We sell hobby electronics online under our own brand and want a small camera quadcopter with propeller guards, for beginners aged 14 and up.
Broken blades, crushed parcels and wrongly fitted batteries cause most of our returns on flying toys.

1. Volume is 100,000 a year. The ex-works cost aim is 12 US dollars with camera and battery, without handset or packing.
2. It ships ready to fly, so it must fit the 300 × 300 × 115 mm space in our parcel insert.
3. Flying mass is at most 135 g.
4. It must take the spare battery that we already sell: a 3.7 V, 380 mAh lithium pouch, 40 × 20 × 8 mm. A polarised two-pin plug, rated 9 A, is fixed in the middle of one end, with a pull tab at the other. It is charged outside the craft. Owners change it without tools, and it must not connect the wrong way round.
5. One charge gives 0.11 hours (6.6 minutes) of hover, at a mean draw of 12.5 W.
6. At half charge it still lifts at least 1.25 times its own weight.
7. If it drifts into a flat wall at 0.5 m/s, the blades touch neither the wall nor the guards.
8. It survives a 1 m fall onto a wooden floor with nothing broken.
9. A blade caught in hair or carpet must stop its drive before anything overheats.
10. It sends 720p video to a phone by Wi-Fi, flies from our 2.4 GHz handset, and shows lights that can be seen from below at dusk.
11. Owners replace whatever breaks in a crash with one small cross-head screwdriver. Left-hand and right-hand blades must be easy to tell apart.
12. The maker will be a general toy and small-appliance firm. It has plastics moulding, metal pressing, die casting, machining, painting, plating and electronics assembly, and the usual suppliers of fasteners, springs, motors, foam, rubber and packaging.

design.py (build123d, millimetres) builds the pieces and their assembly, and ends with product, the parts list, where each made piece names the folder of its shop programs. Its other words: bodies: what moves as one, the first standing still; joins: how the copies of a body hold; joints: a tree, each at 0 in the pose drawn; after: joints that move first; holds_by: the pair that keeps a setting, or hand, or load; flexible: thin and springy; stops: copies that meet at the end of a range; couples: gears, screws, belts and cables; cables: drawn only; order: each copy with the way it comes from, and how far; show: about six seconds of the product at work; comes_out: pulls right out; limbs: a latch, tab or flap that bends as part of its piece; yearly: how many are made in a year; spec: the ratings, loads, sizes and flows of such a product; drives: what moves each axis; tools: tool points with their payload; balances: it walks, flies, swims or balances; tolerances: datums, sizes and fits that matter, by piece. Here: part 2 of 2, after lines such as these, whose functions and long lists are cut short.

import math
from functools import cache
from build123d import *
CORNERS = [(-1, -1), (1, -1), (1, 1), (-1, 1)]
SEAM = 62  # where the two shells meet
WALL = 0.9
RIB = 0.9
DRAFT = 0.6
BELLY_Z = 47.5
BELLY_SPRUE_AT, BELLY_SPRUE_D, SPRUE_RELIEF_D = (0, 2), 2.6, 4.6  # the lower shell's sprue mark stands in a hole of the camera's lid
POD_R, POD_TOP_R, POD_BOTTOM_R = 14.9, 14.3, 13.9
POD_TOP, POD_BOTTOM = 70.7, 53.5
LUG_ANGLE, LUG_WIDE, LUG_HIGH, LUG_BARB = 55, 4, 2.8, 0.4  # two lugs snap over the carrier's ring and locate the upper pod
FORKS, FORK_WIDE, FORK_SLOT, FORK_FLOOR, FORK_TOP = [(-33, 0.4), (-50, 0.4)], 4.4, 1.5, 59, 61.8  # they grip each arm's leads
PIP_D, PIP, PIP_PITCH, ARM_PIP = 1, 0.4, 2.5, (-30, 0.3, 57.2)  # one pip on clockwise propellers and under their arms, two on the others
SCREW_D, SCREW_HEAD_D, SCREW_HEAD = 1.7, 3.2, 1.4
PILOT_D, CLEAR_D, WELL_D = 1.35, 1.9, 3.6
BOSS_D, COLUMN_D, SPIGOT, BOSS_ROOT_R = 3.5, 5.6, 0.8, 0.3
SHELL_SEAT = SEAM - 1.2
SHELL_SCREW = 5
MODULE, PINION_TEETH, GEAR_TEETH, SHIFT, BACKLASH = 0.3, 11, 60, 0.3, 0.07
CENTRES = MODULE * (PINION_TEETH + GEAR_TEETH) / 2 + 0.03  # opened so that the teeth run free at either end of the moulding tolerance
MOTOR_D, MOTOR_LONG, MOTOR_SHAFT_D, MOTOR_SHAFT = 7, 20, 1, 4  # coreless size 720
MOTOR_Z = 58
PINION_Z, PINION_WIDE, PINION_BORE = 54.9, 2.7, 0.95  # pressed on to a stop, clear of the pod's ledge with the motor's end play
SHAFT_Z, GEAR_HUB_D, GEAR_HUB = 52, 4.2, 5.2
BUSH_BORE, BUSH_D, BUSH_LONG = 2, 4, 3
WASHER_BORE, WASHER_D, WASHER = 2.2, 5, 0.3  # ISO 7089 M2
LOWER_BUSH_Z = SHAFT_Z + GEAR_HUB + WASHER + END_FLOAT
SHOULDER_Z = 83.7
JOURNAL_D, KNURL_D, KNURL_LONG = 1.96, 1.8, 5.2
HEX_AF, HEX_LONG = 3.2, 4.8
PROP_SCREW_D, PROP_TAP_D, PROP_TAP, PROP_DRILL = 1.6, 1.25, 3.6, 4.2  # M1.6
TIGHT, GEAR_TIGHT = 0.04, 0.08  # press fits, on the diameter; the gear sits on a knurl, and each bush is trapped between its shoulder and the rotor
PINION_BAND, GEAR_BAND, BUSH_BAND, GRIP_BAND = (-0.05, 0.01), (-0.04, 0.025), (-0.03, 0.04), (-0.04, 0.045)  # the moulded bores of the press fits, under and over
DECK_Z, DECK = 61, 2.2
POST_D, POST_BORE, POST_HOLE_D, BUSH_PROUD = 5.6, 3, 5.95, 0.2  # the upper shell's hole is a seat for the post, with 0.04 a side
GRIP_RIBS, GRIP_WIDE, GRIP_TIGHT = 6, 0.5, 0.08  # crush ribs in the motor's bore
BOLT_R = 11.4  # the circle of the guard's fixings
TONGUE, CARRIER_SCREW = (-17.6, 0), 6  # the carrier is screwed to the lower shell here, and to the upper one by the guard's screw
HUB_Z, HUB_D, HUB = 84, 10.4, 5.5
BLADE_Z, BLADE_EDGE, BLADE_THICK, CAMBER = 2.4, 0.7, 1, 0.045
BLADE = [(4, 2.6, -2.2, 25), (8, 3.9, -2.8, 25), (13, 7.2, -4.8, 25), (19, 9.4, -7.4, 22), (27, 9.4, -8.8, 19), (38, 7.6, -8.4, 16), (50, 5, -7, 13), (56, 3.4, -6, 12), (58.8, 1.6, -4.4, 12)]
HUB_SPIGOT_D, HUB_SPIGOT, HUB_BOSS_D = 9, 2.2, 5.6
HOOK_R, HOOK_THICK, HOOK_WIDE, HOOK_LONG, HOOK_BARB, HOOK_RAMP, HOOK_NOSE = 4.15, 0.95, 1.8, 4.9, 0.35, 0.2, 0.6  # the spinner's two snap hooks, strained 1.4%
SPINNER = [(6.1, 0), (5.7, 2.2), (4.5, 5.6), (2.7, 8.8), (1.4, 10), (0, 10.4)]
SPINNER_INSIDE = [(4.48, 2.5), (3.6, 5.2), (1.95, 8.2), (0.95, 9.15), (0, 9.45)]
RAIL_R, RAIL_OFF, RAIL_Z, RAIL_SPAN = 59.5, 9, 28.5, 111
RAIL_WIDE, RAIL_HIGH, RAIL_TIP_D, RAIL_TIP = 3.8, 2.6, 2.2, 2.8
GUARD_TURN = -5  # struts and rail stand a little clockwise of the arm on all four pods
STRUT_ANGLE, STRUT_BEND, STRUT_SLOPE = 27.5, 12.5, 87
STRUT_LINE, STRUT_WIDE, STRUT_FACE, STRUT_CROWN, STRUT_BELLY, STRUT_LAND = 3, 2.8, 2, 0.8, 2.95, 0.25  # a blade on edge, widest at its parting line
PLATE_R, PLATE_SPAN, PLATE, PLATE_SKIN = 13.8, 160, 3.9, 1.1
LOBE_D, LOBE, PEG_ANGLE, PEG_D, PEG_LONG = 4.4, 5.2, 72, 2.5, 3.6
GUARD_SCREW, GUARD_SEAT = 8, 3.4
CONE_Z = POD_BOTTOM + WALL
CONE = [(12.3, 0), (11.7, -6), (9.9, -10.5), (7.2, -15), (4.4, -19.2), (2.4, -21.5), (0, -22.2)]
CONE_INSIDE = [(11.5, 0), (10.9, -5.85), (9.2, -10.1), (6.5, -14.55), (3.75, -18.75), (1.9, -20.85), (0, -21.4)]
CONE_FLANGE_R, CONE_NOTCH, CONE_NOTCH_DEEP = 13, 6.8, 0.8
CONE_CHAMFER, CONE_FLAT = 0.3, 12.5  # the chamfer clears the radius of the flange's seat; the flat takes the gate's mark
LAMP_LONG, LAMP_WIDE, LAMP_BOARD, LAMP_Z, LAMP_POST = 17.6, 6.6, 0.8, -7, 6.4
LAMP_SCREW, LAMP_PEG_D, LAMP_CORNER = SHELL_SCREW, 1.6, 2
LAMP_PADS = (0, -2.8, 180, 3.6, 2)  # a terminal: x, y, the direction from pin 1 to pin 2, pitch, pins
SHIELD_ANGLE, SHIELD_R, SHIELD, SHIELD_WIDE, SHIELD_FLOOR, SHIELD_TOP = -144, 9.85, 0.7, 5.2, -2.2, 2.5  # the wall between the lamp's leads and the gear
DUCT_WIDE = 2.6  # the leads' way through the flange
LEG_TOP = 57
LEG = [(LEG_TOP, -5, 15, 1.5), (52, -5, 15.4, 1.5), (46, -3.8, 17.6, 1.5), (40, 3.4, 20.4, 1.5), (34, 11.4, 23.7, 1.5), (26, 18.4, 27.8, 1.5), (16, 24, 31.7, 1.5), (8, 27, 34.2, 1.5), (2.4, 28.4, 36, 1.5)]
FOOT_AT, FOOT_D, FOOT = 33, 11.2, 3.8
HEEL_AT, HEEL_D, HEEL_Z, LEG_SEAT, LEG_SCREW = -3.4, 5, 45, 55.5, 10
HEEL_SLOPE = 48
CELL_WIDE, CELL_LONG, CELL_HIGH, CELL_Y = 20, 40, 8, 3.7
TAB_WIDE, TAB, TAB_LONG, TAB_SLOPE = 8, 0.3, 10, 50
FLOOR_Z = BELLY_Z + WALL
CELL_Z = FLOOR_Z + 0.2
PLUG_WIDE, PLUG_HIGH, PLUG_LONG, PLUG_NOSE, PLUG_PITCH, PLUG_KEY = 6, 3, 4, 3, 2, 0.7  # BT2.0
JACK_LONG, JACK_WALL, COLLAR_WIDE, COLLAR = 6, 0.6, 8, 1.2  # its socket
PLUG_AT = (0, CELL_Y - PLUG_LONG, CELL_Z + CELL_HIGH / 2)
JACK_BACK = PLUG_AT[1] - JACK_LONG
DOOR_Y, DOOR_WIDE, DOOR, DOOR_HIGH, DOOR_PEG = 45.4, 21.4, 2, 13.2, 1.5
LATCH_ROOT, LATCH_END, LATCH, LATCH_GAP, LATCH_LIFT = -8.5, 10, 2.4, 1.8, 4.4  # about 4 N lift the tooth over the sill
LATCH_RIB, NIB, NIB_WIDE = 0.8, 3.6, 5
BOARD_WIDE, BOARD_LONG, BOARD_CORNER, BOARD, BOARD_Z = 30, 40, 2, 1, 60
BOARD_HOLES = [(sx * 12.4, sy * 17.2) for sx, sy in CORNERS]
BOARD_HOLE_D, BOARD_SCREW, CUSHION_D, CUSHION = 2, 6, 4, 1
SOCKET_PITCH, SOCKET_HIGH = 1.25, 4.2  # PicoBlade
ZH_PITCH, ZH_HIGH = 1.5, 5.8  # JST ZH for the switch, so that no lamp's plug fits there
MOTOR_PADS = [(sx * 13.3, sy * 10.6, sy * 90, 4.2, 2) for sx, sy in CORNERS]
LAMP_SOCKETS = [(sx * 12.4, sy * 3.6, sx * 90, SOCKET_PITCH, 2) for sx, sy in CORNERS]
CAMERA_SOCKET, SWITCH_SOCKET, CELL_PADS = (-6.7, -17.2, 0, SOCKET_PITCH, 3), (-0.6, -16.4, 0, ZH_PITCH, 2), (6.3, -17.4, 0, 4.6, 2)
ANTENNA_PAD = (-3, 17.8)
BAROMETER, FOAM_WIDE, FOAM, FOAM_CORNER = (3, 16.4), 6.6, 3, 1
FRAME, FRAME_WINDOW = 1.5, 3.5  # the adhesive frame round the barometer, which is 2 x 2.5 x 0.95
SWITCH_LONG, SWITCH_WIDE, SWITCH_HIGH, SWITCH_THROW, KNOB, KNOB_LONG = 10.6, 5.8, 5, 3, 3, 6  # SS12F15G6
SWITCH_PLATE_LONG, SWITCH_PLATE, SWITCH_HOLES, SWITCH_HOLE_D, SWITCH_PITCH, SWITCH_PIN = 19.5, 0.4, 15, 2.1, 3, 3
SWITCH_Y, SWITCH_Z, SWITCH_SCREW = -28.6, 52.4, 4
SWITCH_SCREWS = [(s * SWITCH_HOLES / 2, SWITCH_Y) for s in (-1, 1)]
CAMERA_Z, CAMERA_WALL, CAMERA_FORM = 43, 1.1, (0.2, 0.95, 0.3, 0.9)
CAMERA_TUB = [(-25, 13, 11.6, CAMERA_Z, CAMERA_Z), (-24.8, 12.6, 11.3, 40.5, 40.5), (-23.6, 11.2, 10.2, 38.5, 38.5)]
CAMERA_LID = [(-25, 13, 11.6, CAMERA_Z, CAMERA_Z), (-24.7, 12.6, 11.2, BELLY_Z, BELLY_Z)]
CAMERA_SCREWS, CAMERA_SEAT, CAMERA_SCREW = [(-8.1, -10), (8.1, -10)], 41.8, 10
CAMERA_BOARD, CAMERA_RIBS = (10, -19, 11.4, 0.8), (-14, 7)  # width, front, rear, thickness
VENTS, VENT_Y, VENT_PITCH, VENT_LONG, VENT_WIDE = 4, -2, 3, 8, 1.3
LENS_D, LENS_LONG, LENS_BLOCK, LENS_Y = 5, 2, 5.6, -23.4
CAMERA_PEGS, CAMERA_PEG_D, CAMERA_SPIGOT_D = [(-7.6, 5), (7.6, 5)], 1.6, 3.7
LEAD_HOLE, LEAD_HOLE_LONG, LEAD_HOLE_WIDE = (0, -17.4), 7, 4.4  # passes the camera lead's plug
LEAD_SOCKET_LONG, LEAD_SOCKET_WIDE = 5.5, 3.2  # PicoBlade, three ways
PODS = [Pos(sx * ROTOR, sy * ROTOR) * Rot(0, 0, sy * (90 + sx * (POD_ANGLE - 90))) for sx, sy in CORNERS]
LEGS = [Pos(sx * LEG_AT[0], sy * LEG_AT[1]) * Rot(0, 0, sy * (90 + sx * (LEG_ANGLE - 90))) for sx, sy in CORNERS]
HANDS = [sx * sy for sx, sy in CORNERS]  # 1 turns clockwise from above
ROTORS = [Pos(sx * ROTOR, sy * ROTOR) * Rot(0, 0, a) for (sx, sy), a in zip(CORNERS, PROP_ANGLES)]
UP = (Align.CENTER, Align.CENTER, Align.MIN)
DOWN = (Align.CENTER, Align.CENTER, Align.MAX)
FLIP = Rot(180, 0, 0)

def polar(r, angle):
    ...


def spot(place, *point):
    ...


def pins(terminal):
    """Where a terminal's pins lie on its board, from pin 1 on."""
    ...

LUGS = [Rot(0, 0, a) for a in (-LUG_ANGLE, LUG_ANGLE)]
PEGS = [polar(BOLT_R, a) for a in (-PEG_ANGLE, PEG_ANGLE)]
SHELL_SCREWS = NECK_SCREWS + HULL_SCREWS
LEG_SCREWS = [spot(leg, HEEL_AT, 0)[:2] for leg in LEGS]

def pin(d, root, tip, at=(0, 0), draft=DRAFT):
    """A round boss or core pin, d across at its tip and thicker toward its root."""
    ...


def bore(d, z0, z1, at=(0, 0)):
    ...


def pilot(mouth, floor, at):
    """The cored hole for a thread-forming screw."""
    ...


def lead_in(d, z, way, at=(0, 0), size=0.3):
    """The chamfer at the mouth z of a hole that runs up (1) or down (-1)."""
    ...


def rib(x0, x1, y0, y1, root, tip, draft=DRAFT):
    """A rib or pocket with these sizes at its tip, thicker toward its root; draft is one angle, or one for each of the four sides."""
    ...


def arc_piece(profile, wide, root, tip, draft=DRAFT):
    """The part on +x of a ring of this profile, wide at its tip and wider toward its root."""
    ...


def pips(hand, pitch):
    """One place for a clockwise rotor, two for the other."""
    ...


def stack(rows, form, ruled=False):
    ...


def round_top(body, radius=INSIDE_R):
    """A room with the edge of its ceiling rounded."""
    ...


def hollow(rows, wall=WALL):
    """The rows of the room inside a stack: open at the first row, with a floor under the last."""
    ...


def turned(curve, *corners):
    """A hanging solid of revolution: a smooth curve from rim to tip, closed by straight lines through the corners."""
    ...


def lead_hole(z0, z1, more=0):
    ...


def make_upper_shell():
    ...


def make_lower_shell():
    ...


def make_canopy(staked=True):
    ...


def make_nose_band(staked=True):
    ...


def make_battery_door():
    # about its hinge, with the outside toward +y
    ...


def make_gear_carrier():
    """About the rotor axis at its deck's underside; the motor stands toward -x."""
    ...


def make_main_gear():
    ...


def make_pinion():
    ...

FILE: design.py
def make_rotor_shaft():
    """Knurled at its foot for the gear; its hexagon head keys the propeller and is tapped M1.6."""
    shoulder = SHOULDER_Z - SHAFT_Z
    top = shoulder + HEX_LONG
    with BuildPart() as shaft:
        with BuildSketch(Plane.XZ):
            Polygon((0, 0), (KNURL_D / 2 - 0.2, 0), (KNURL_D / 2, 0.3), (KNURL_D / 2, KNURL_LONG), (JOURNAL_D / 2, KNURL_LONG + 0.2), (JOURNAL_D / 2, shoulder), (0, shoulder), align=None)
        revolve(axis=Axis.Z)
        with BuildSketch(Plane.XY.offset(shoulder)):
            RegularPolygon(HEX_AF / 2, 6, major_radius=False)
        extrude(amount=HEX_LONG)
        add([bore(PROP_SCREW_D, top - PROP_TAP, top), bore(PROP_TAP_D, top - PROP_DRILL, top)], mode=Mode.SUBTRACT)
        with Locations((0, 0, top - PROP_DRILL)):
            Cone(0, PROP_TAP_D / 2, 0.3 * PROP_TAP_D, align=DOWN, mode=Mode.SUBTRACT)
    return shaft.part


def blade_point(row, hand, share, lift=0):
    """A control point of a blade's section: share 0 at the leading edge, 0.5 the camber's, 1 at the trailing edge."""
    r, lead, trail, pitch = row
    y = lead + (trail - lead) * share
    return r, -hand * y, BLADE_Z + y * math.tan(math.radians(pitch)) + lift + (2 * CAMBER * (lead - trail) if share == 0.5 else 0)


def hook_window():
    """The way for one of the spinner's hooks through the hub, with the ledge that its barb catches under."""
    ledge, inner = HUB - HOOK_LONG, HOOK_R - HOOK_THICK - HOOK_BARB - 0.2
    with BuildPart() as window:
        with BuildSketch(Plane.XZ):
            Polygon((inner, 0), (HOOK_R + HOOK_BARB + 0.1, 0), (HOOK_R + HOOK_BARB + 0.1, ledge - HOOK_RAMP), (HOOK_R + 0.13, ledge), (HOOK_R + 0.1, HUB - 0.5),
                    (HOOK_R + 0.3, HUB), (HUB_D / 2, HUB), (HUB_D / 2, HUB + HUB_SPIGOT), (inner, HUB + HUB_SPIGOT), align=None)
        revolve(axis=Axis.Z)
        add(rib(1, HUB_D, -HOOK_WIDE / 2 - 0.25, HOOK_WIDE / 2 + 0.25, 0, HUB + HUB_SPIGOT), mode=Mode.INTERSECT)
    return window.part


def make_propeller(hand):
    """hand 1 turns clockwise from above, -1 anticlockwise."""
    sections = []
    for row in BLADE:
        top, under = ([blade_point(row, hand, share, way * (BLADE_THICK - BLADE_EDGE / 2 if share == 0.5 else BLADE_EDGE / 2)) for share in (0, 0.5, 1)] for way in (1, -1))
        sections.append(Face(Wire([Edge.make_bezier(*top), Edge.make_line(top[2], under[2]), Edge.make_bezier(*under[::-1]), Edge.make_line(under[0], top[0])])))
    with BuildPart() as blade:
        loft(sections)
    socket = SHOULDER_Z + HEX_LONG - HUB_Z
    with BuildPart() as prop:
        with BuildSketch(Plane.XZ):
            Polygon((0, 0), (HUB_D / 2 - 0.05, 0), (HUB_D / 2, BLADE_Z), (HUB_D / 2 - 0.05, HUB), (0, HUB), align=None)
        revolve(axis=Axis.Z)
        with PolarLocations(0, 2):
            add(blade.part)
        with BuildSketch(Plane.XZ):
            Polygon((HUB_SPIGOT_D / 2 - RIB - 0.1, HUB), (HUB_SPIGOT_D / 2, HUB), (HUB_SPIGOT_D / 2, HUB + HUB_SPIGOT - 0.3), (HUB_SPIGOT_D / 2 - 0.2, HUB + HUB_SPIGOT), (HUB_SPIGOT_D / 2 - RIB, HUB + HUB_SPIGOT), align=None)
        revolve(axis=Axis.Z)
        add(pin(HUB_D - 2 * WALL - 0.1, 0, socket) - pin(HUB_BOSS_D, socket, 0), mode=Mode.SUBTRACT)
        with BuildSketch():
            RegularPolygon(HEX_AF / 2 + 0.07, 6, major_radius=False)
        extrude(amount=socket, taper=DRAFT, mode=Mode.SUBTRACT)
        with PolarLocations(0, 2, 90):
            add(hook_window(), mode=Mode.SUBTRACT)
        add([lead_in(HEX_AF + 0.2, 0, 1, size=0.4), bore(PROP_SCREW_D + 0.2, 0, HUB)], mode=Mode.SUBTRACT)
        add([pin(PIP_D, HUB, HUB + PIP, (x, 0), 5) for x in pips(hand, 2 * PIP_PITCH)])
    return prop.part


def make_propeller_a():
    return make_propeller(1)


def make_propeller_b():
    return make_propeller(-1)


def make_spinner():
    seat, inner, barb = HUB_SPIGOT_D / 2 + 0.08, HOOK_R - HOOK_THICK, -HOOK_LONG - HOOK_RAMP
    tip = barb - HOOK_NOSE
    with BuildPart() as hooks:
        with BuildSketch(Plane.XZ):
            Polygon((inner, tip), (HOOK_R, tip), (HOOK_R + HOOK_BARB, barb), (HOOK_R, -HOOK_LONG), (HOOK_R, 0), (seat + 0.5, 0), (seat + 0.3, 2.5), (inner + 0.4, 5.6), (inner - 0.1, 6.3), align=None)
        revolve(axis=Axis.Z)
        add(rib(-HOOK_WIDE / 2, HOOK_WIDE / 2, -HUB_D, HUB_D, 7, tip), mode=Mode.INTERSECT)
    with BuildPart() as spinner:
        with BuildSketch(Plane.XZ):
            with BuildLine():
                Spline(*SPINNER, tangents=((-0.12, 1), (-1, 0)))
                Line(SPINNER[-1], SPINNER_INSIDE[-1])
                Spline((seat, SPINNER_INSIDE[0][1]), *SPINNER_INSIDE[1:], tangents=((-0.2, 1), (-1, 0)))
                Polyline((seat, SPINNER_INSIDE[0][1]), (seat, 0.3), (seat + 0.3, 0), SPINNER[0])
            make_face()
        revolve(axis=Axis.Z)
        add(hooks.part)
    return spinner.part


def strut_path():
    """A strut's widest line in its own plane: the start of its bend, the bend's end, and where it meets the rail's inner edge."""
    along, across = polar(RAIL_OFF, STRUT_ANGLE)
    end = along + math.sqrt((RAIL_R - RAIL_WIDE / 2) ** 2 - across ** 2) + 0.2
    cos, sin = polar(1, STRUT_SLOPE)
    knee_z = STRUT_LINE + STRUT_BEND * (1 - cos)
    knee = end - (RAIL_Z - knee_z) * cos / sin
    return (knee - STRUT_BEND * sin, STRUT_LINE), (knee, knee_z), (end, RAIL_Z)


def guard_lobe(d, at):
    """A boss on the guard's plate, d across at the parting line and drafted both ways."""
    return [pin(d - 2 * abs(z - STRUT_LINE) * math.tan(math.radians(DRAFT)), STRUT_LINE, z, at) for z in (0, LOBE)]


def make_guard():
    bend, knee, end = strut_path()
    with BuildPart() as strut:
        with BuildLine(Plane.XZ):
            run = Line((PLATE_R - 1, STRUT_LINE), bend)
            TangentArc(bend, knee, tangent=run % 1)
            Line(knee, end)
        with BuildSketch(Plane.YZ.offset(PLATE_R - 1)) as section:
            flank = [(STRUT_FACE / 2, -STRUT_BELLY), (STRUT_WIDE / 2, -STRUT_LAND), (STRUT_WIDE / 2, STRUT_LAND), (STRUT_FACE / 2, STRUT_CROWN)]
            Polygon(*[(side * y, STRUT_LINE + z) for side in (1, -1) for y, z in flank[::side]], align=None)
            corners = section.vertices().group_by(Axis.Y)
            fillet(corners[0] + corners[-1], 0.5)
        sweep()
    with BuildPart() as rail:
        with BuildSketch(Plane.XZ):
            with Locations((RAIL_R, RAIL_Z)):
                Ellipse(RAIL_WIDE / 2, RAIL_HIGH / 2)
        revolve(axis=Axis.Z, revolution_arc=RAIL_SPAN)
        for angle, turn in ((0, -180), (RAIL_SPAN, 180)):
            centre = (*polar(RAIL_R, angle), RAIL_Z)
            with BuildSketch(Plane(centre, x_dir=(*polar(1, angle), 0), z_dir=(*polar(1, angle - 90), 0))):
                Ellipse(RAIL_WIDE / 2, RAIL_HIGH / 2)
                split(bisect_by=Plane.YZ)
            revolve(axis=Axis(centre, (0, 0, turn)), revolution_arc=180)
            # the rail's tips turn down
            tip = pin(RAIL_TIP_D, RAIL_Z, RAIL_Z - RAIL_TIP, centre[:2], 10)
            add(tip.fillet(0.7, [tip.edges().sort_by(Axis.Z)[0]]))
    with BuildPart() as guard:
        Cylinder(PLATE_R, PLATE, PLATE_SPAN, rotation=(0, 0, -PLATE_SPAN / 2), align=(Align.NONE, Align.NONE, Align.NONE))
        add(bore(POST_HOLE_D + 0.6, 0, PLATE), mode=Mode.SUBTRACT)
        # cored from below
        with BuildSketch():
            Circle(BOLT_R - LOBE_D / 2 + 0.6)
            Circle(POST_HOLE_D / 2 + 0.3 + PLATE_SKIN, mode=Mode.SUBTRACT)
            with Locations((3, 0)):
                Rectangle(PLATE_R, 2 * PLATE_R, align=(Align.MIN, Align.CENTER), mode=Mode.INTERSECT)
        extrude(amount=PLATE - PLATE_SKIN, mode=Mode.SUBTRACT)
        for at in PEGS:
            add([*guard_lobe(LOBE_D, at), pin(PEG_D - 0.08, 0, 0.3 - PEG_LONG, at), lead_in(PEG_D - 0.68, 0.3 - PEG_LONG, -1, at)])
            add(pin(PEG_D - 0.4, LOBE, PLATE_SKIN, at), mode=Mode.SUBTRACT)
        add(guard_lobe(WELL_D + 1.7, (BOLT_R, 0)))
        add([bore(CLEAR_D, 0, GUARD_SEAT, (BOLT_R, 0)), pin(WELL_D, LOBE, GUARD_SEAT, (BOLT_R, 0))], mode=Mode.SUBTRACT)
        add([Rot(0, 0, GUARD_TURN + angle) * strut.part for angle in (-STRUT_ANGLE, STRUT_ANGLE)])
        add(Rot(0, 0, GUARD_TURN) * Pos(RAIL_OFF, 0) * Rot(0, 0, -RAIL_SPAN / 2) * rail.part)
    return guard.part


def make_lamp_cone():
    with BuildPart() as room:
        add(turned(CONE_INSIDE, (0, WALL + 1), (CONE_INSIDE[0][0] + 0.05, WALL + 1)))
        add([pin(BOSS_D, -20, LAMP_Z, (0, LAMP_POST)), pin(LAMP_PEG_D + 1.2, -20, LAMP_Z, (0, -LAMP_POST))], mode=Mode.SUBTRACT)
    with BuildPart() as cone:
        add(turned(CONE, (0, WALL), (CONE_FLANGE_R, WALL), (CONE_FLANGE_R, CONE_CHAMFER), (CONE_FLANGE_R - CONE_CHAMFER, 0)))
        add(room.part, mode=Mode.SUBTRACT)
        add(pin(LAMP_PEG_D, LAMP_Z, LAMP_Z + 1.6, (0, -LAMP_POST)))
        add(pilot(LAMP_Z, LAMP_Z + LAMP_BOARD - LAMP_SCREW - 0.6, (0, LAMP_POST)), mode=Mode.SUBTRACT)
        add(lead_shield())
        add([cone_notch(), lead_duct()], mode=Mode.SUBTRACT)
        split(bisect_by=Plane.YZ.offset(CONE_FLAT), keep=Keep.BOTTOM)
        # the flange passes the shell's lugs
        add([lug * rib(CONE[0][0] + 0.05, POD_R, -LUG_WIDE / 2 - 0.4, LUG_WIDE / 2 + 0.4, -1, WALL + 1, 0) for lug in LUGS], mode=Mode.SUBTRACT)
    return cone.part


def lead_shield():
    """A wall past the gear's teeth, shut toward the pinion. The leads enter behind it under the gear's level, and leave through the flange."""
    outside, wall, foot = SHIELD_R + SHIELD, CONE_INSIDE[1][0] + 0.3, CONE_INSIDE[2][1] + 0.5
    profile = [(SHIELD_R - 0.15, foot), (SHIELD_R + 0.05, foot), (wall, CONE_INSIDE[1][1]), (wall + 0.5, SHIELD_FLOOR), (outside + 0.06, SHIELD_FLOOR), (outside, SHIELD_TOP), (SHIELD_R, SHIELD_TOP)]
    end = rib(SHIELD_R, wall + 0.5, -SHIELD_WIDE / 2 - 0.1, SHIELD - SHIELD_WIDE / 2, SHIELD_FLOOR - 0.5, SHIELD_TOP)
    return Rot(0, 0, SHIELD_ANGLE) * (arc_piece(profile, SHIELD_WIDE, foot - 1, SHIELD_TOP + 1) + end)


def lead_duct():
    return Rot(0, 0, SHIELD_ANGLE) * rib(SHIELD_R + SHIELD + 0.2, POD_R, -DUCT_WIDE / 2, DUCT_WIDE / 2, SHIELD_TOP, -CONE_NOTCH_DEEP)


def cone_notch():
    """Clears the pinion and takes the shell's two keys."""
    return rib(-CONE_FLANGE_R - 2, -9, -CONE_NOTCH / 2, CONE_NOTCH / 2, WALL + 1, -CONE_NOTCH_DEEP)


def make_leg():
    with BuildPart() as leg:
        for z, inner, outer, half in LEG:
            with BuildSketch(Plane.XY.offset(z)):
                with Locations(((inner + outer) / 2, 0)):
                    Ellipse((outer - inner) / 2, half)
        loft()
        with BuildSketch(Plane.XZ):
            with Locations((FOOT_AT, FOOT / 2)):
                Ellipse(FOOT_D / 2, FOOT / 2)
            split(bisect_by=Plane.YZ.offset(FOOT_AT))
        revolve(axis=Axis((FOOT_AT, 0, 0), (0, 0, 1)))
        add(split(bore(HEEL_D, HEEL_Z - 4, LEG_TOP, (HEEL_AT, 0)), Plane((HEEL_AT, 0, HEEL_Z), z_dir=(polar(1, HEEL_SLOPE)[1], 0, polar(1, HEEL_SLOPE)[0])), mode=Mode.PRIVATE))
        add(leg_screw_hole(), mode=Mode.SUBTRACT)
    return leg.part


def leg_screw_hole():
    return pin(WELL_D - 0.15, HEEL_Z - 6, LEG_SEAT, (HEEL_AT, 0)) + bore(CLEAR_D, LEG_SEAT, LEG_TOP, (HEEL_AT, 0))


def lens_hole():
    return Solid.make_cylinder(LENS_D / 2 + 0.1, 4, Plane((0, LENS_Y + 0.5, CAMERA_Z), z_dir=(0, -1, 0)))


def make_camera_tub():
    (wide, _, _, thick), under = CAMERA_BOARD, CAMERA_TUB[-1][3] - 1
    with BuildPart() as room:
        add(stack(hollow(CAMERA_TUB, CAMERA_WALL), CAMERA_FORM))
        add([pin(COLUMN_D, under, CAMERA_Z + 1, at) for at in CAMERA_SCREWS], mode=Mode.SUBTRACT)
        add([rib(-wide / 2 + 1.5, wide / 2 - 1.5, y - CAMERA_WALL / 2, y + CAMERA_WALL / 2, under, CAMERA_Z - thick) for y in CAMERA_RIBS], mode=Mode.SUBTRACT)
    with BuildPart() as tub:
        add(stack(CAMERA_TUB, CAMERA_FORM))
        add(room.part, mode=Mode.SUBTRACT)
        add([pin(CAMERA_SPIGOT_D, CAMERA_Z, CAMERA_Z + SPIGOT, at, 3) for at in CAMERA_SCREWS])
        add([cut for at in CAMERA_SCREWS for cut in (pin(WELL_D, under, CAMERA_SEAT, at), pin(CLEAR_D, CAMERA_Z + SPIGOT, CAMERA_SEAT, at))], mode=Mode.SUBTRACT)
        add(lens_hole(), mode=Mode.SUBTRACT)
        # cooling slots under the video chip
        with BuildSketch(Plane.XY.offset(CAMERA_TUB[-1][3])):
            with Locations((0, VENT_Y)), GridLocations(0, VENT_PITCH, 1, VENTS):
                SlotOverall(VENT_LONG, VENT_WIDE)
        extrude(amount=CAMERA_WALL, mode=Mode.SUBTRACT)
    return tub.part

def make_camera_lid():
    wide = CAMERA_BOARD[0]
    with BuildPart() as room:
        add(round_top(stack(hollow(CAMERA_LID, CAMERA_WALL), CAMERA_FORM), CAMERA_WALL / 2))
        add([pin(COLUMN_D, BELLY_Z, CAMERA_Z - 1, at) for at in CAMERA_SCREWS], mode=Mode.SUBTRACT)
        add([rib(x - 1, x + 1, y - CAMERA_WALL / 2, y + CAMERA_WALL / 2, BELLY_Z, CAMERA_Z - 1) for x in (1.2 - wide / 2, wide / 2 - 1.2) for y in CAMERA_RIBS], mode=Mode.SUBTRACT)
    with BuildPart() as lid:
        add(stack(CAMERA_LID, CAMERA_FORM))
        add(room.part, mode=Mode.SUBTRACT)
        add([pin(CLEAR_D, CAMERA_Z, BELLY_Z, at) for at in CAMERA_SCREWS] + [lens_hole()], mode=Mode.SUBTRACT)
        add([pin(CAMERA_SPIGOT_D + 0.15, CAMERA_Z, CAMERA_Z + SPIGOT + 0.1, at, 3) for at in CAMERA_SCREWS], mode=Mode.SUBTRACT)
        add([pin(CAMERA_PEG_D - 0.2, BELLY_Z, FLOOR_Z, at, 6) for at in CAMERA_PEGS])
        add([lead_hole(BELLY_Z - CAMERA_WALL, BELLY_Z), bore(SPRUE_RELIEF_D, CAMERA_Z, BELLY_Z, BELLY_SPRUE_AT)], mode=Mode.SUBTRACT)
    return lid.part


def make_flight_board():
    with BuildPart() as board:
        with BuildSketch():
            RectangleRounded(BOARD_WIDE, BOARD_LONG, BOARD_CORNER)
            with Locations(*BOARD_HOLES):
                Circle(BOARD_HOLE_D / 2, mode=Mode.SUBTRACT)
        extrude(amount=BOARD)
    return board.part


def make_lamp_board():
    with BuildPart() as board:
        with BuildSketch():
            RectangleRounded(LAMP_WIDE, LAMP_LONG, LAMP_CORNER)
            with GridLocations(0, 2 * LAMP_POST, 1, 2):
                Circle(CLEAR_D / 2, mode=Mode.SUBTRACT)
        extrude(amount=LAMP_BOARD)
    return board.part


def make_barometer_frame():
    """Adhesive on both faces. It stands round the sensor and higher than its lid, so that no adhesive lies on the port."""
    with BuildPart() as frame:
        with BuildSketch():
            RectangleRounded(FOAM_WIDE, FOAM_WIDE, FOAM_CORNER)
            RectangleRounded(FRAME_WINDOW, FRAME_WINDOW, FOAM_CORNER / 2, mode=Mode.SUBTRACT)
        extrude(amount=FRAME)
    return frame.part


def make_barometer_foam():
    """Open-celled and dry: the frame holds it by its rim."""
    with BuildPart() as foam:
        with BuildSketch():
            RectangleRounded(FOAM_WIDE, FOAM_WIDE, FOAM_CORNER)
        extrude(amount=FOAM)
    return foam.part


def make_ring(inside, outside, long):
    with BuildPart() as ring:
        Cylinder(outside / 2, long, align=UP)
        Hole(inside / 2)
    return ring.part


def make_screw(d, long, head=SCREW_HEAD, point=1.35):
    with BuildPart() as screw:
        with BuildSketch(Plane.XZ):
            Polygon((0, -long), (0.15 if point > 1 else d / 2 - point, -long), (d / 2, point - long), (d / 2, 0), (SCREW_HEAD_D / 2, 0), (SCREW_HEAD_D / 2, 0.55 * head), (1.05, head), (0, head), align=None)
        revolve(axis=Axis.Z)
        with Locations((0, 0, head)), PolarLocations(0, 2, 0, 180):
            Box(1.8, 0.4, 0.8, align=DOWN, mode=Mode.SUBTRACT)
    return screw.part


def make_motor():
    """The can, about its front face; the shaft points down."""
    with BuildPart() as can:
        Cylinder(MOTOR_D / 2, MOTOR_LONG, align=UP)
        chamfer(can.edges().filter_by(GeomType.CIRCLE), 0.3)
        add([bore(MOTOR_SHAFT_D + 0.04, 0, MOTOR_LONG - 1), bore(MOTOR_D - 0.8, 1.5, MOTOR_LONG - 3)], mode=Mode.SUBTRACT)
    return can.part


def make_armature():
    with BuildPart() as armature:
        add([bore(MOTOR_SHAFT_D, -MOTOR_SHAFT, MOTOR_LONG - 1.2), bore(MOTOR_D - 1.2, 1.55, MOTOR_LONG - 3.05)])
    return armature.part


def make_cell():
    with BuildPart() as cell:
        Box(CELL_WIDE, CELL_LONG, CELL_HIGH, align=(Align.CENTER, Align.MIN, Align.MIN))
        fillet(cell.edges().filter_by(Axis.Y), 1.5)
        chamfer(cell.faces().sort_by(Axis.Y)[0].edges(), 0.8)
    return cell.part


def make_cell_tab():
    """The end of the tape that runs round the cell, about the cell's lower rear edge."""
    ahead, down = polar(TAB_LONG, TAB_SLOPE)
    with BuildPart() as tab:
        with BuildSketch(Plane.YZ):
            Polygon((0, CELL_HIGH - 1), (0, -0.5), (-ahead, -0.5 - down), (TAB - ahead, -0.7 - down), (TAB, -0.7), (TAB, CELL_HIGH - 1), align=None)
        extrude(amount=TAB_WIDE / 2, both=True)
    return tab.part


def plug_nose(long, play=0):
    """Two bevelled corners key the plug, so that a cell on its back stops short of the contacts."""
    with BuildPart() as nose:
        Box(PLUG_WIDE - 2 * JACK_WALL - play, long, PLUG_HIGH - 2 * JACK_WALL - play, align=(Align.CENTER, Align.MAX, Align.CENTER))
        chamfer(nose.edges().filter_by(Axis.Y).group_by(Axis.Z)[-1], PLUG_KEY)
    return nose.part


def make_cell_socket():
    """About its mouth, which looks toward +y."""
    with BuildPart() as socket:
        Box(PLUG_WIDE, JACK_LONG, PLUG_HIGH, align=(Align.CENTER, Align.MAX, Align.CENTER))
        add(plug_nose(PLUG_NOSE + 0.1), mode=Mode.SUBTRACT)
        chamfer(socket.faces().sort_by(Axis.Y)[-1].inner_wires()[0].edges(), 0.4)
        with Locations((0, -JACK_LONG, 0)):
            Box(COLLAR_WIDE, COLLAR, PLUG_HIGH, align=(Align.CENTER, Align.MIN, Align.CENTER))
    return socket.part


def make_cell_plug():
    """Fixed to the cell's protection board, under its wrap."""
    with BuildPart() as plug:
        Box(PLUG_WIDE, PLUG_LONG, PLUG_HIGH, align=(Align.CENTER, Align.MIN, Align.CENTER))
        add(plug_nose(PLUG_NOSE, 0.04))
        chamfer(plug.faces().sort_by(Axis.Y)[0].edges(), 0.5)
    return plug.part


def make_switch():
    """About the face of its mounting plate; the knob points down."""
    with BuildPart() as body:
        with BuildSketch():
            RectangleRounded(SWITCH_PLATE_LONG, SWITCH_WIDE, 1)
            with GridLocations(SWITCH_HOLES, 0, 2, 1):
                Circle(SWITCH_HOLE_D / 2, mode=Mode.SUBTRACT)
        extrude(amount=SWITCH_PLATE)
        Box(SWITCH_LONG, SWITCH_WIDE, SWITCH_HIGH, align=UP)
        Box(KNOB + SWITCH_THROW + 0.2, KNOB + 0.1, 1, mode=Mode.SUBTRACT)
        with Locations((0, 0, SWITCH_PLATE)):
            Box(KNOB + 2 + SWITCH_THROW, SWITCH_WIDE - 0.9, 2.1, align=UP, mode=Mode.SUBTRACT)
        with Locations((0, 0, SWITCH_HIGH)), GridLocations(SWITCH_PITCH, 0, 3, 1):
            Box(0.4, 1.4, SWITCH_PIN, align=UP)
    return body.part


def make_switch_knob():
    with BuildPart() as knob:
        Box(KNOB, KNOB, KNOB_LONG, align=DOWN)
        Box(KNOB, KNOB, 1, align=UP)
        with Locations((0, 0, SWITCH_PLATE + 0.05)):
            Box(KNOB + 2, SWITCH_WIDE - 1, 2, align=UP)
    return knob.part


def make_camera_module():
    """Video board, chips, socket, lens holder and barrel; the lens looks along its own z."""
    wide, front, rear, thick = CAMERA_BOARD
    with BuildPart() as module:
        with Locations((0, 0, -front)):
            Box(wide, thick, rear - front, align=(Align.CENTER, Align.MAX, Align.MAX))
            Box(LENS_BLOCK, LENS_BLOCK, front - LENS_Y, align=UP)
        with Locations((0, 0, 7), (0, 0, -2)):
            Box(7, 1, 7, align=(Align.CENTER, Align.MIN, Align.CENTER))
        with Locations((0, 0, -LEAD_HOLE[1])):
            Box(LEAD_SOCKET_LONG, SOCKET_HIGH, LEAD_SOCKET_WIDE, align=(Align.CENTER, Align.MIN, Align.CENTER))
        add(bore(LENS_D, -LENS_Y, LENS_LONG - LENS_Y))
        add(bore(2, LENS_LONG - LENS_Y - 0.4, LENS_LONG - LENS_Y), mode=Mode.SUBTRACT)
    return module.part


if __name__ == "__main__":
    carrier, gear, pinion, shaft, spinner = make_gear_carrier(), make_main_gear(), make_pinion(), make_rotor_shaft(), make_spinner()
    guard, cone, leg, lamp, prop_a, prop_b = make_guard(), make_lamp_cone(), make_leg(), make_lamp_board(), make_propeller_a(), make_propeller_b()
    motor, armature, cushion = make_motor(), make_armature(), make_ring(CLEAR_D, CUSHION_D, CUSHION)
    bush, washer = make_ring(BUSH_BORE, BUSH_D, BUSH_LONG), make_ring(WASHER_BORE, WASHER_D, WASHER)
    screw = {long: make_screw(SCREW_D, long) for long in (SWITCH_SCREW, SHELL_SCREW, BOARD_SCREW, GUARD_SCREW, LEG_SCREW)}
    prop_screw = make_screw(PROP_SCREW_D, 4, 1.3, 0.2)
    assembly = Compound(children=[
        Pos() * make_lower_shell(),  # Lower shell-1
        Pos() * make_upper_shell(),  # Upper shell-1
        Pos() * make_canopy(),  # Canopy-1
        Pos() * make_nose_band(),  # Nose band-1
        Pos(0, DOOR_Y, SEAM) * make_battery_door(),  # Battery door-1
        *[pod * Pos(0, 0, DECK_Z) * carrier for pod in PODS],  # Gear carrier
        *[pod * Pos(0, 0, z) * bush for pod in PODS for z in (LOWER_BUSH_Z, SHOULDER_Z - BUSH_LONG)],  # Bush
        *[rotor * Pos(0, 0, SHAFT_Z) * shaft for rotor in ROTORS],  # Rotor shaft
        *[pod * Pos(0, 0, SHAFT_Z + GEAR_HUB) * washer for pod in PODS],  # Thrust washer
        *[pod * Pos(0, 0, SHAFT_Z) * Rot(0, 0, 180 / GEAR_TEETH) * gear for pod in PODS],  # Main gear
        *[pod * Pos(-CENTRES, 0, PINION_Z) * pinion for pod in PODS],  # Pinion
        *[pod * Pos(-CENTRES, 0, MOTOR_Z) * motor for pod in PODS[0::2]],  # Motor A
        *[pod * Pos(-CENTRES, 0, MOTOR_Z) * motor for pod in PODS[1::2]],  # Motor B
        *[pod * Pos(-CENTRES, 0, MOTOR_Z) * armature for pod in PODS[0::2]],  # Armature A
        *[pod * Pos(-CENTRES, 0, MOTOR_Z) * armature for pod in PODS[1::2]],  # Armature B
        *[pod * Pos(*TONGUE, DECK_Z + DECK) * screw[CARRIER_SCREW] for pod in PODS],  # Carrier screw
        *[rotor * Pos(0, 0, HUB_Z) * prop_a for rotor in ROTORS[0::2]],  # Propeller A
        *[rotor * Pos(0, 0, HUB_Z) * prop_b for rotor in ROTORS[1::2]],  # Propeller B
        *[rotor * Pos(0, 0, HUB_Z + HUB) * prop_screw for rotor in ROTORS],  # Propeller screw
        *[rotor * Pos(0, 0, HUB_Z + HUB) * spinner for rotor in ROTORS],  # Spinner
        *[pod * Pos(0, 0, POD_TOP) * guard for pod in PODS],  # Guard
        *[pod * Pos(BOLT_R, 0, POD_TOP + GUARD_SEAT) * screw[GUARD_SCREW] for pod in PODS],  # Guard screw
        *[pod * Pos(0, 0, CONE_Z) * cone for pod in PODS],  # Lamp cone
        *[pod * Pos(0, 0, CONE_Z + LAMP_Z + LAMP_BOARD) * Rot(0, 180, 0) * lamp for pod in PODS],  # Lamp board
        *[pod * Pos(0, LAMP_POST, CONE_Z + LAMP_Z + LAMP_BOARD) * screw[LAMP_SCREW] for pod in PODS],  # Lamp screw
        *[place * leg for place in LEGS],  # Leg
        *[Pos(*at, LEG_SEAT) * FLIP * screw[LEG_SCREW] for at in LEG_SCREWS],  # Leg screw
        *[Pos(*at, SHELL_SEAT) * FLIP * screw[SHELL_SCREW] for at in SHELL_SCREWS],  # Shell screw
        *[Pos(*at, BOARD_Z - CUSHION) * cushion for at in BOARD_HOLES],  # Board cushion
        Pos(0, 0, BOARD_Z) * make_flight_board(),  # Flight board-1
        *[Pos(*at, BOARD_Z + BOARD) * screw[BOARD_SCREW] for at in BOARD_HOLES],  # Board screw
        Pos(*BAROMETER, BOARD_Z + BOARD) * make_barometer_frame(),  # Barometer frame-1
        Pos(*BAROMETER, BOARD_Z + BOARD + FRAME) * make_barometer_foam(),  # Barometer foam-1
        Pos(0, SWITCH_Y, SWITCH_Z) * make_switch(),  # Power switch-1
        Pos(SWITCH_THROW / 2, SWITCH_Y, SWITCH_Z) * make_switch_knob(),  # Switch knob-1
        *[Pos(*at, SWITCH_Z + SWITCH_PLATE) * screw[SWITCH_SCREW] for at in SWITCH_SCREWS],  # Switch screw
        Pos(0, CELL_Y, CELL_Z) * make_cell(),  # Cell-1
        Pos(0, CELL_Y + CELL_LONG, CELL_Z) * make_cell_tab(),  # Cell tab-1
        Pos(PLUG_AT) * make_cell_socket(),  # Cell socket-1
        Pos(PLUG_AT) * make_cell_plug(),  # Cell plug-1
        Pos() * make_camera_lid(),  # Camera lid-1
        Pos(0, 0, CAMERA_Z) * Rot(90, 0, 0) * make_camera_module(),  # Camera module-1
        Pos() * make_camera_tub(),  # Camera tub-1
        *[Pos(*at, CAMERA_SEAT) * FLIP * screw[CAMERA_SCREW] for at in CAMERA_SCREWS],  # Camera screw
    ])


def cable(d, colour, points, start, end, body="frame"):
    """A lead through points of one body, with its direction at both ends."""
    ways = [start, *(tuple((Vector(b) - Vector(a)).normalized()) for a, b in zip(points, points[2:])), end]
    return {"d": d, "finish": colour + " plastic", "through": [[body, list(p), list(w)] for p, w in zip(points, ways)]}


def plugged(x, y, high=SOCKET_HIGH):
    """A lead's last points: down through its plug to the board."""
    return [(x, y, BOARD_Z + BOARD + high - 0.4), (x, y, BOARD_Z + BOARD)]


def arm_leads(k):
    """Two motor leads (26 AWG) and two lamp leads (32 AWG) lie in the lower arm: beside the neck's column, then in both forks. The first of each pair is the plus."""
    pod, hand, (sx, sy), leads = PODS[k], HANDS[k], CORNERS[k], []
    inward, top = tuple(Vector(spot(pod, -1, 0)) - pod.position), BOARD_Z + BOARD
    forks = lambda off, z: [(x + along, hand * y + off, FORK_FLOOR + z) for x, y in FORKS for along in (1, -1)]
    for s, colour, (x, y) in zip((-1, 1), ("red", "blue") if hand > 0 else ("white", "black"), pins(MOTOR_PADS[k])):
        turret = [(u, v + s * 0.5, z) for u, v, z in ((-13, 0, MOTOR_Z + MOTOR_LONG + 0.5), (-16, 0, 76.5), (-15.6, 0.2, 70.4), (-16.8, 2.3, 65.4))]
        neck = [(u, v, z + s * 0.45) for u, v, z in ((-21, 2.7, 62), (-24.9, 3.3, 60.9), (-28.5, 0.4, 60.2))]
        hull = [(sx * 23.9, sy * (14.3 + s * 0.5), top + 2), (x + sx * 3, y + sy * (0.7 - s * 0.6), top + 3.4), (x, y, top)]
        leads.append(cable(0.8, colour, [spot(pod, *p) for p in turret + neck + forks(s * hand * 0.33, 1.3 + s * 0.28)] + hull, inward, (0, 0, -1)))
    for s, colour, (u, v), (x, y) in zip((-1, 1), ("red", "black"), pins(LAMP_PADS), pins(LAMP_SOCKETS[k])):
        cone = [(-u, v, CONE_Z + LAMP_Z + LAMP_BOARD), (s * 0.5 - 1.2, -4.7, 50.9 + s * 0.2)]
        duct = [(-3.7, -9, 51.4), (-6.7, -8.7, 53.4), (-8.1, -7.4, 54.8), (-9.9, -6.8, 56.2)]  # behind the cone's shield
        neck = [(-12.9, -5.9, 58.6), (-17.9, -4, 59.9), (-24.2, -3.2, 60.1), (-27.2, -2, 59)]
        run = cone + [(u, v, z + s * 0.3) for u, v, z in duct + neck] + forks(s * 0.3, 0.3)
        hull = [(sx * 23.4, sy * (13.7 + s * 0.3), top - 1.3), (sx * 17.4, sy * (9.1 + s * 0.3), top + 1.6), (x + sx * 1.8, y + sy * 2.5, top + 5.1)]
        leads.append(cable(0.5, colour, [spot(pod, *p) for p in run] + hull + plugged(x, y), (0, 0, 1), (0, 0, -1)))
    return leads


def body_leads():
    top, level, leads = BOARD_Z + BOARD, PLUG_AT[2], []
    # The plug's plus contact is the one toward -x; the socket's leads go up into the board from below.
    for s, colour, (x, y) in zip((-1, 1), ("red", "black"), pins(CELL_PADS)):
        run = [(s * PLUG_PITCH / 2, JACK_BACK, level), ((x + s * PLUG_PITCH) / 2 - 0.5, y + 3.6, level + 1.6), (x, y, BOARD_Z)]
        leads.append(cable(1.2, colour, run, (0, -1, 0), (0, 0, 1)))
    for along, (x, y) in zip((-SWITCH_PITCH, 0), pins(SWITCH_SOCKET)):
        run = [(along, SWITCH_Y, SWITCH_Z + SWITCH_HIGH + SWITCH_PIN), ((along + x) / 2, SWITCH_Y + 2.4, top + 4.6), (x, y - 3.2, top + ZH_HIGH + 2.6)]
        leads.append(cable(0.6, "white", run + plugged(x, y, ZH_HIGH), (0, 0, 1), (0, 0, -1)))
    # The camera's lead has a loop in the nose, which lets the module hang 25 mm under the belly while it is plugged.
    for s, colour, (x, y) in zip((-1, 0, 1), ("red", "yellow", "black"), pins(CAMERA_SOCKET)):
        run = [(LEAD_HOLE[0] + s * SOCKET_PITCH, LEAD_HOLE[1], z) for z in (CAMERA_Z + SOCKET_HIGH, FLOOR_Z + 2)]
        loop = [(u + s * 0.7, v, z) for u, v, z in ((-3.5, -21.6, 56.4), (-5, -27, 61), (-3.5, -34.6, 62.2), (-3.2, -38.2, 65.4), (-3.6, -34.6, 68.6), (-5.4, -27, 69))] + [(x, y - 3.2, top + SOCKET_HIGH + 3)]
        leads.append(cable(0.6, colour, run + loop + plugged(x, y), (0, 0, 1), (0, 0, -1)))
    x, y = ANTENNA_PAD
    return leads + [cable(0.6, "grey", [(x, y, top), (x, y - 1.5, top + 9), (x, y - 8, top + 15), (x, y - 20, top + 16)], (0, 0, 1), (0, -1, 0))]


def moulded(name, material, finish, **more):
    return {name: {"folder": name.lower().replace(" ", "_"), "material": material, "finish": finish, **more}}


def tapping(name, long):
    return {name: {"bought": f"TAPPING {SCREW_D}x{long}", "finish": "blackened steel"}}


def held(d, band, z, at=(0, 0)):
    """A moulded bore that is held closer than the general tolerance, by sizing its core pin."""
    return {"at": [*at, z], "d": d, "size": list(band)}


def each(name, numbers):
    return [f"{name}-{n}" for n in numbers]


def put(copies, way=None, travel=15):
    return {"put": [copies] if isinstance(copies, str) else copies, **({"from": list(way), "travel": travel} if way else {})}


ABOVE, BELOW, BEHIND = (0, 0, 1), (0, 0, -1), (0, 1, 0)
FOUR = (1, 2, 3, 4)
NAMES = ["front right", "front left", "rear left", "rear right"]
KINDS = ["A-1", "B-1", "A-2", "B-2"]
DRIVES = list(zip(FOUR, NAMES, KINDS, PODS))
BLACK, SILVER = "black plastic", "silver paint"
MOTOR_NAME = "coreless brushed motor 720, 7 x 20, 3.7 V 5 W, 19000 rpm/V, {}"
SWITCH_NAME = "slide switch SS12F15G6 50 V 0.5 A"
CELL_NAME = "lithium polymer pouch cell 802040, 3.7 V 380 mAh 25C, with protection circuit, thermistor, pull tab and BT2.0 plug on its nose"
SHOW_TURN = 6 * 360

product = {
    "name": "Toy camera quadcopter with propeller guards",
    "yearly": 100000,
    "pieces": {
        **moulded("Lower shell", "ABS", BLACK), **moulded("Upper shell", "ABS", BLACK),
        **moulded("Canopy", "ABS", SILVER, set=True), **moulded("Nose band", "ABS", SILVER, set=True),
        **moulded("Battery door", "ABS", BLACK), **moulded("Gear carrier", "PA6-GF30", BLACK),
        **moulded("Main gear", "acetal (POM)", "white plastic"), **moulded("Pinion", "PA6", "white plastic"),
        **moulded("Propeller A", "PP", "white plastic"), **moulded("Propeller B", "PP", "white plastic"),
        **moulded("Spinner", "ABS", "chrome"), **moulded("Guard", "PP", BLACK), **moulded("Leg", "PP", BLACK),
        **moulded("Lamp cone", "PP", "#f4f4f4 plastic"),
        **moulded("Camera lid", "ABS", BLACK), **moulded("Camera tub", "ABS", BLACK),
        "Rotor shaft": {"folder": "rotor_shaft", "material": "cold-heading steel C10C", "finish": "nickel"},
        "Flight board": {"folder": "flight_board", "material": "FR4", "finish": "green plastic"},
        "Lamp board": {"folder": "lamp_board", "material": "FR4", "finish": "white plastic"},
        "Barometer frame": {"folder": "barometer_frame", "material": "foam", "finish": "white foam"},
        "Barometer foam": {"folder": "barometer_foam", "material": "foam", "finish": "dark grey foam"},
        "Bush": {"bought": "oil-filled sintered bronze bush 2 x 4 x 3", "material": "sintered bronze", "finish": "bronze", "grams": 0.19},
        "Thrust washer": {"bought": "ISO7089 M2"},
        "Board cushion": {"bought": "silicone washer 1.9 x 4 x 1", "material": "silicone", "finish": "grey rubber", "grams": 0.01},
        "Motor A": {"bought": MOTOR_NAME.format("red and blue leads"), "material": "steel", "finish": "nickel", "grams": 2.9},
        "Armature A": {"bought": MOTOR_NAME.format("red and blue leads"), "material": "steel", "finish": "steel", "grams": 0.6},
        "Motor B": {"bought": MOTOR_NAME.format("white and black leads"), "material": "steel", "finish": "nickel", "grams": 2.9},
        "Armature B": {"bought": MOTOR_NAME.format("white and black leads"), "material": "steel", "finish": "steel", "grams": 0.6},
        "Cell": {"bought": CELL_NAME, "finish": "aluminium", "grams": 10},
        "Cell socket": {"bought": "BT2.0 polarised two-pin socket 9 A with 22 AWG leads", "material": "PA6", "finish": "white plastic", "grams": 0.2},
        "Cell plug": {"bought": CELL_NAME, "material": "PA6", "finish": "white plastic", "grams": 0.2},
        "Cell tab": {"bought": CELL_NAME, "material": "PET", "finish": "dark grey plastic", "grams": 0.05, "flexible": True},
        "Power switch": {"bought": SWITCH_NAME, "finish": "nickel", "grams": 0.7},
        "Switch knob": {"bought": SWITCH_NAME, "material": "PA6", "finish": BLACK, "grams": 0.1},
        "Camera module": {"bought": "720p Wi-Fi camera module 3.7 V 0.9 W with lens, socket and three-wire lead", "finish": "#1d3f73 plastic", "grams": 2.5},
        "Propeller screw": {"bought": "ISO7045 M1.6x4"},  # with a locking patch; the hexagon carries the torque
        **tapping("Carrier screw", CARRIER_SCREW), **tapping("Guard screw", GUARD_SCREW), **tapping("Lamp screw", LAMP_SCREW), **tapping("Leg screw", LEG_SCREW),
        **tapping("Shell screw", SHELL_SCREW), **tapping("Board screw", BOARD_SCREW), **tapping("Camera screw", CAMERA_SCREW), **tapping("Switch screw", SWITCH_SCREW),
    },
    "bodies": {
        "frame": ["Lower shell-1"], "door": ["Battery door-1"], "switch": ["Switch knob-1"], "cell": ["Cell-1", "Cell plug-1", "Cell tab-1"],
        **{f"{name} rotor": [f"Rotor shaft-{n}", f"Main gear-{n}", f"Thrust washer-{n}", f"Propeller {kind}", f"Propeller screw-{n}", f"Spinner-{n}"] for n, name, kind, _ in DRIVES},
        **{f"{name} motor": [f"Armature {kind}", f"Pinion-{n}"] for n, name, kind, _ in DRIVES},
    },
    "joins": [
        ["Canopy-1", "Upper shell-1", "stake"], ["Nose band-1", "Upper shell-1", "stake"],
        ["Barometer frame-1", "Flight board-1", "glue"], ["Barometer foam-1", "Barometer frame-1", "glue"],  # the frame is self-adhesive
        ["Cell tab-1", "Cell-1", "glue"], ["Cell socket-1", "Lower shell-1", "snap"],
        *[join for n, _, kind, _ in DRIVES for join in (
            [f"Bush-{2 * n - 1}", f"Gear carrier-{n}", "press"], [f"Bush-{2 * n}", f"Gear carrier-{n}", "press"], [f"Motor {kind}", f"Gear carrier-{n}", "press"],
            [f"Pinion-{n}", f"Armature {kind}", "press"], [f"Main gear-{n}", f"Rotor shaft-{n}", "press"], [f"Spinner-{n}", f"Propeller {kind}", "snap"],
            [f"Gear carrier-{n}", "Lower shell-1", "snap"])],
    ],
    "joints": [
        *[{"name": f"{name} rotor", "type": "hinge", "on": "frame", "moves": f"{name} rotor", "at": spot(pod, 0, 0, POD_TOP), "axis": ABOVE} for _, name, _, pod in DRIVES],
        *[{"name": f"{name} motor", "type": "hinge", "on": "frame", "moves": f"{name} motor", "at": spot(pod, -CENTRES, 0, MOTOR_Z), "axis": ABOVE} for _, name, _, pod in DRIVES],
        {"name": "door", "type": "hinge", "on": "frame", "moves": "door", "at": [0, DOOR_Y, SEAM], "axis": [1, 0, 0], "range": [0, 100], "after": {"latch": LATCH_LIFT}, "holds_by": ["Battery door-1", "Lower shell-1"]},
        {"name": "cell", "type": "slide", "on": "frame", "moves": "cell", "at": [0, CELL_Y, CELL_Z], "axis": BEHIND, "range": [0, 55], "after": {"door": 100}, "comes_out": True},
        {"name": "switch", "type": "slide", "on": "frame", "moves": "switch", "at": [0, SWITCH_Y, SWITCH_Z], "axis": [-1, 0, 0], "range": [0, SWITCH_THROW], "holds_by": ["Switch knob-1", "Power switch-1"]},
    ],
    "limbs": [{"name": "latch", "of": "Battery door-1", "box": [[LATCH_ROOT + 0.1, -3, -DOOR_HIGH - 2], [LATCH_END + 0.5, DOOR + NIB, LATCH - DOOR_HIGH + 0.3]],
               "at": [LATCH_ROOT, DOOR_Y, SEAM + LATCH / 2 - DOOR_HIGH], "axis": [0, -1, 0], "range": [0, LATCH_LIFT]}],
    # The open door has no stay: it is held up by hand.
    "stops": [{"joint": "door", "at": 0, "between": ["Battery door-1", "Lower shell-1"]}, {"joint": "door", "at": 100, "between": ["Battery door-1", "Upper shell-1"]},
              *[{"joint": "switch", "at": at, "between": ["Switch knob-1", "Power switch-1"]} for at in (0, SWITCH_THROW)]],
    "couples": [{"follows": f"{name} motor", "drive": f"{name} rotor", "ratio": -GEAR_TEETH / PINION_TEETH, "between": [f"Pinion-{n}", f"Main gear-{n}"]} for n, name, _, _ in DRIVES],
    # Each motor (0.5 mN m/A, 0.53 ohm) gives 0.85 mN m at 36,000 rpm on 2.85 V and 1.8 A, and 2.6 mN m stalled on 5.2 A; through 60 : 11 at 90% that is 4.2 and 12.7 mN m.
    # A rotor lifts 43 gf at 6,600 rpm, and hovers at 5,500 rpm on 2.9 mN m. With 0.10 ohm in the cell and 0.08 in each channel,
    # full throttle lifts 169 gf from a half-charged cell (3.7 V), 1.42 times the weight, and 200 gf from a full one. A charge lasts about 6 minutes.
    "drives": [{"joint": f"{name} rotor", "by": [f"Motor {kind}", f"Armature {kind}"], "rated": 0.0042, "peak": 0.0127, "speed": 39600, "brake": False} for _, name, kind, _ in DRIVES],
    "tools": [{"on": "Camera module-1", "at": [0, LENS_Y - LENS_LONG, CAMERA_Z], "payload_kg": 0}],
    "balances": True,
    # VSW: VBAT through the power switch (J11, JST ZH: no other plug fits it), 0.35 A. It feeds the regulator, the lamps and the camera.
    # +3V0: regulator U5, 40 mA, for the controller U1, the radio U2 (antenna wire on J13), the inertial sensor U3, the barometer U4 and the amplifiers U6 to U9.
    # Motors: 26 AWG leads soldered through J2 to J5, as no plug that bears 5.2 A has room under the hull. Each has a MOSFET (Q1 to Q4), a 2 A flywheel diode and a shunt (R16 to R19).
    # An amplifier beside each shunt (gain 20, 0.24 V/A) lets the controller read it at every pulse: it holds the sum to 9 A, and stops all motors when one has drawn over 3 A for 0.2 s.
    # Lamps: sockets J6 to J9, switched by Q5. Camera: socket J12.
    # With the switch off the controller is dead and the gates' pull-downs hold all four motors off.
    "cables": [lead for k in range(4) for lead in arm_leads(k)] + body_leads(),
    "order": [
        put("Lower shell-1"),
        # the camera's lead is plugged into the module on the bench, and its other plug goes up through the belly
        put("Camera lid-1", BELOW), put("Camera module-1", BELOW), put("Camera tub-1", BELOW), put(each("Camera screw", (1, 2)), BELOW),
        put(["Power switch-1", "Switch knob-1"], ABOVE, 25), put(each("Switch screw", (1, 2)), ABOVE),
        *[step for n in FOUR for step in (
            {"group": f"lamp {n}", "steps": [put(f"Lamp cone-{n}"), put(f"Lamp board-{n}", ABOVE), put(f"Lamp screw-{n}", ABOVE)]}, put(f"@lamp {n}", ABOVE, 35))],
        *[step for n, _, kind, _ in DRIVES for step in (
            {"group": f"drive {n}", "steps": [
                put(f"Gear carrier-{n}"), put(f"Bush-{2 * n - 1}", BELOW), put(f"Bush-{2 * n}", ABOVE), put(f"Rotor shaft-{n}", ABOVE, 35),
                put(f"Thrust washer-{n}", BELOW), put(f"Main gear-{n}", BELOW),
                {"group": f"motor {n}", "steps": [put([f"Motor {kind}", f"Armature {kind}"]), put(f"Pinion-{n}", BELOW)]}, put(f"@motor {n}", ABOVE, 40)]},
            put(f"@drive {n}", ABOVE, 20))],
        put(each("Carrier screw", FOUR), ABOVE, 25),
        put("Cell socket-1", ABOVE), put(each("Board cushion", FOUR), ABOVE),
        {"group": "board", "steps": [put("Flight board-1"), put("Barometer frame-1", ABOVE), put("Barometer foam-1", ABOVE)]},
        put("@board", ABOVE), put(each("Board screw", FOUR), ABOVE),
        # all leads are now connected and pressed into their forks from above, and the drives are run; the upper shell carries no wire
        # the cell goes in the same way through the open door
        put(["Cell-1", "Cell plug-1", "Cell tab-1"], BEHIND, 55), put("Battery door-1", ABOVE, 20),
        {"group": "top", "steps": [put("Upper shell-1"), put("Canopy-1", ABOVE), put("Nose band-1", ABOVE, 25)]}, put("@top", ABOVE, 35),
        put(each("Shell screw", range(1, 9)), BELOW, 20),
        put(each("Leg", FOUR), BELOW), put(each("Leg screw", FOUR), BELOW, 25),
        put(each("Guard", FOUR), ABOVE, 25), put(each("Guard screw", FOUR), ABOVE),
        put([f"Propeller {kind}" for kind in KINDS], ABOVE, 20), put(each("Propeller screw", FOUR), ABOVE), put(each("Spinner", FOUR), ABOVE),
    ],
    "show": [
        {"move": {"switch": SWITCH_THROW}, "seconds": 0.3},
        {"light": True, "seconds": 0.4},
        {"move": {f"{name} rotor": -hand * SHOW_TURN / 6 for name, hand in zip(NAMES, HANDS)}, "seconds": 1.5},
        {"move": {f"{name} rotor": -hand * SHOW_TURN for name, hand in zip(NAMES, HANDS)}, "seconds": 4, "steady": True},
    ],
    "tolerances": {
        "Pinion": {"features": [held(PINION_BORE, PINION_BAND, PINION_WIDE / 2)]},
        "Main gear": {"features": [held(KNURL_D - GEAR_TIGHT, GEAR_BAND, GEAR_HUB / 2)]},
        "Gear carrier": {"features": [*[held(BUSH_D - TIGHT, BUSH_BAND, z - DECK_Z) for z in (LOWER_BUSH_Z + BUSH_LONG / 2, SHOULDER_Z - BUSH_LONG / 2)],
                                      held(MOTOR_D - GRIP_TIGHT, GRIP_BAND, DECK, (-CENTRES, 0))]},
    },
    "spec": {"size": [255, 265, 100], "grams": 106, "volts": 3.7, "watts": 12.5, "run_hours": 0.11},
}
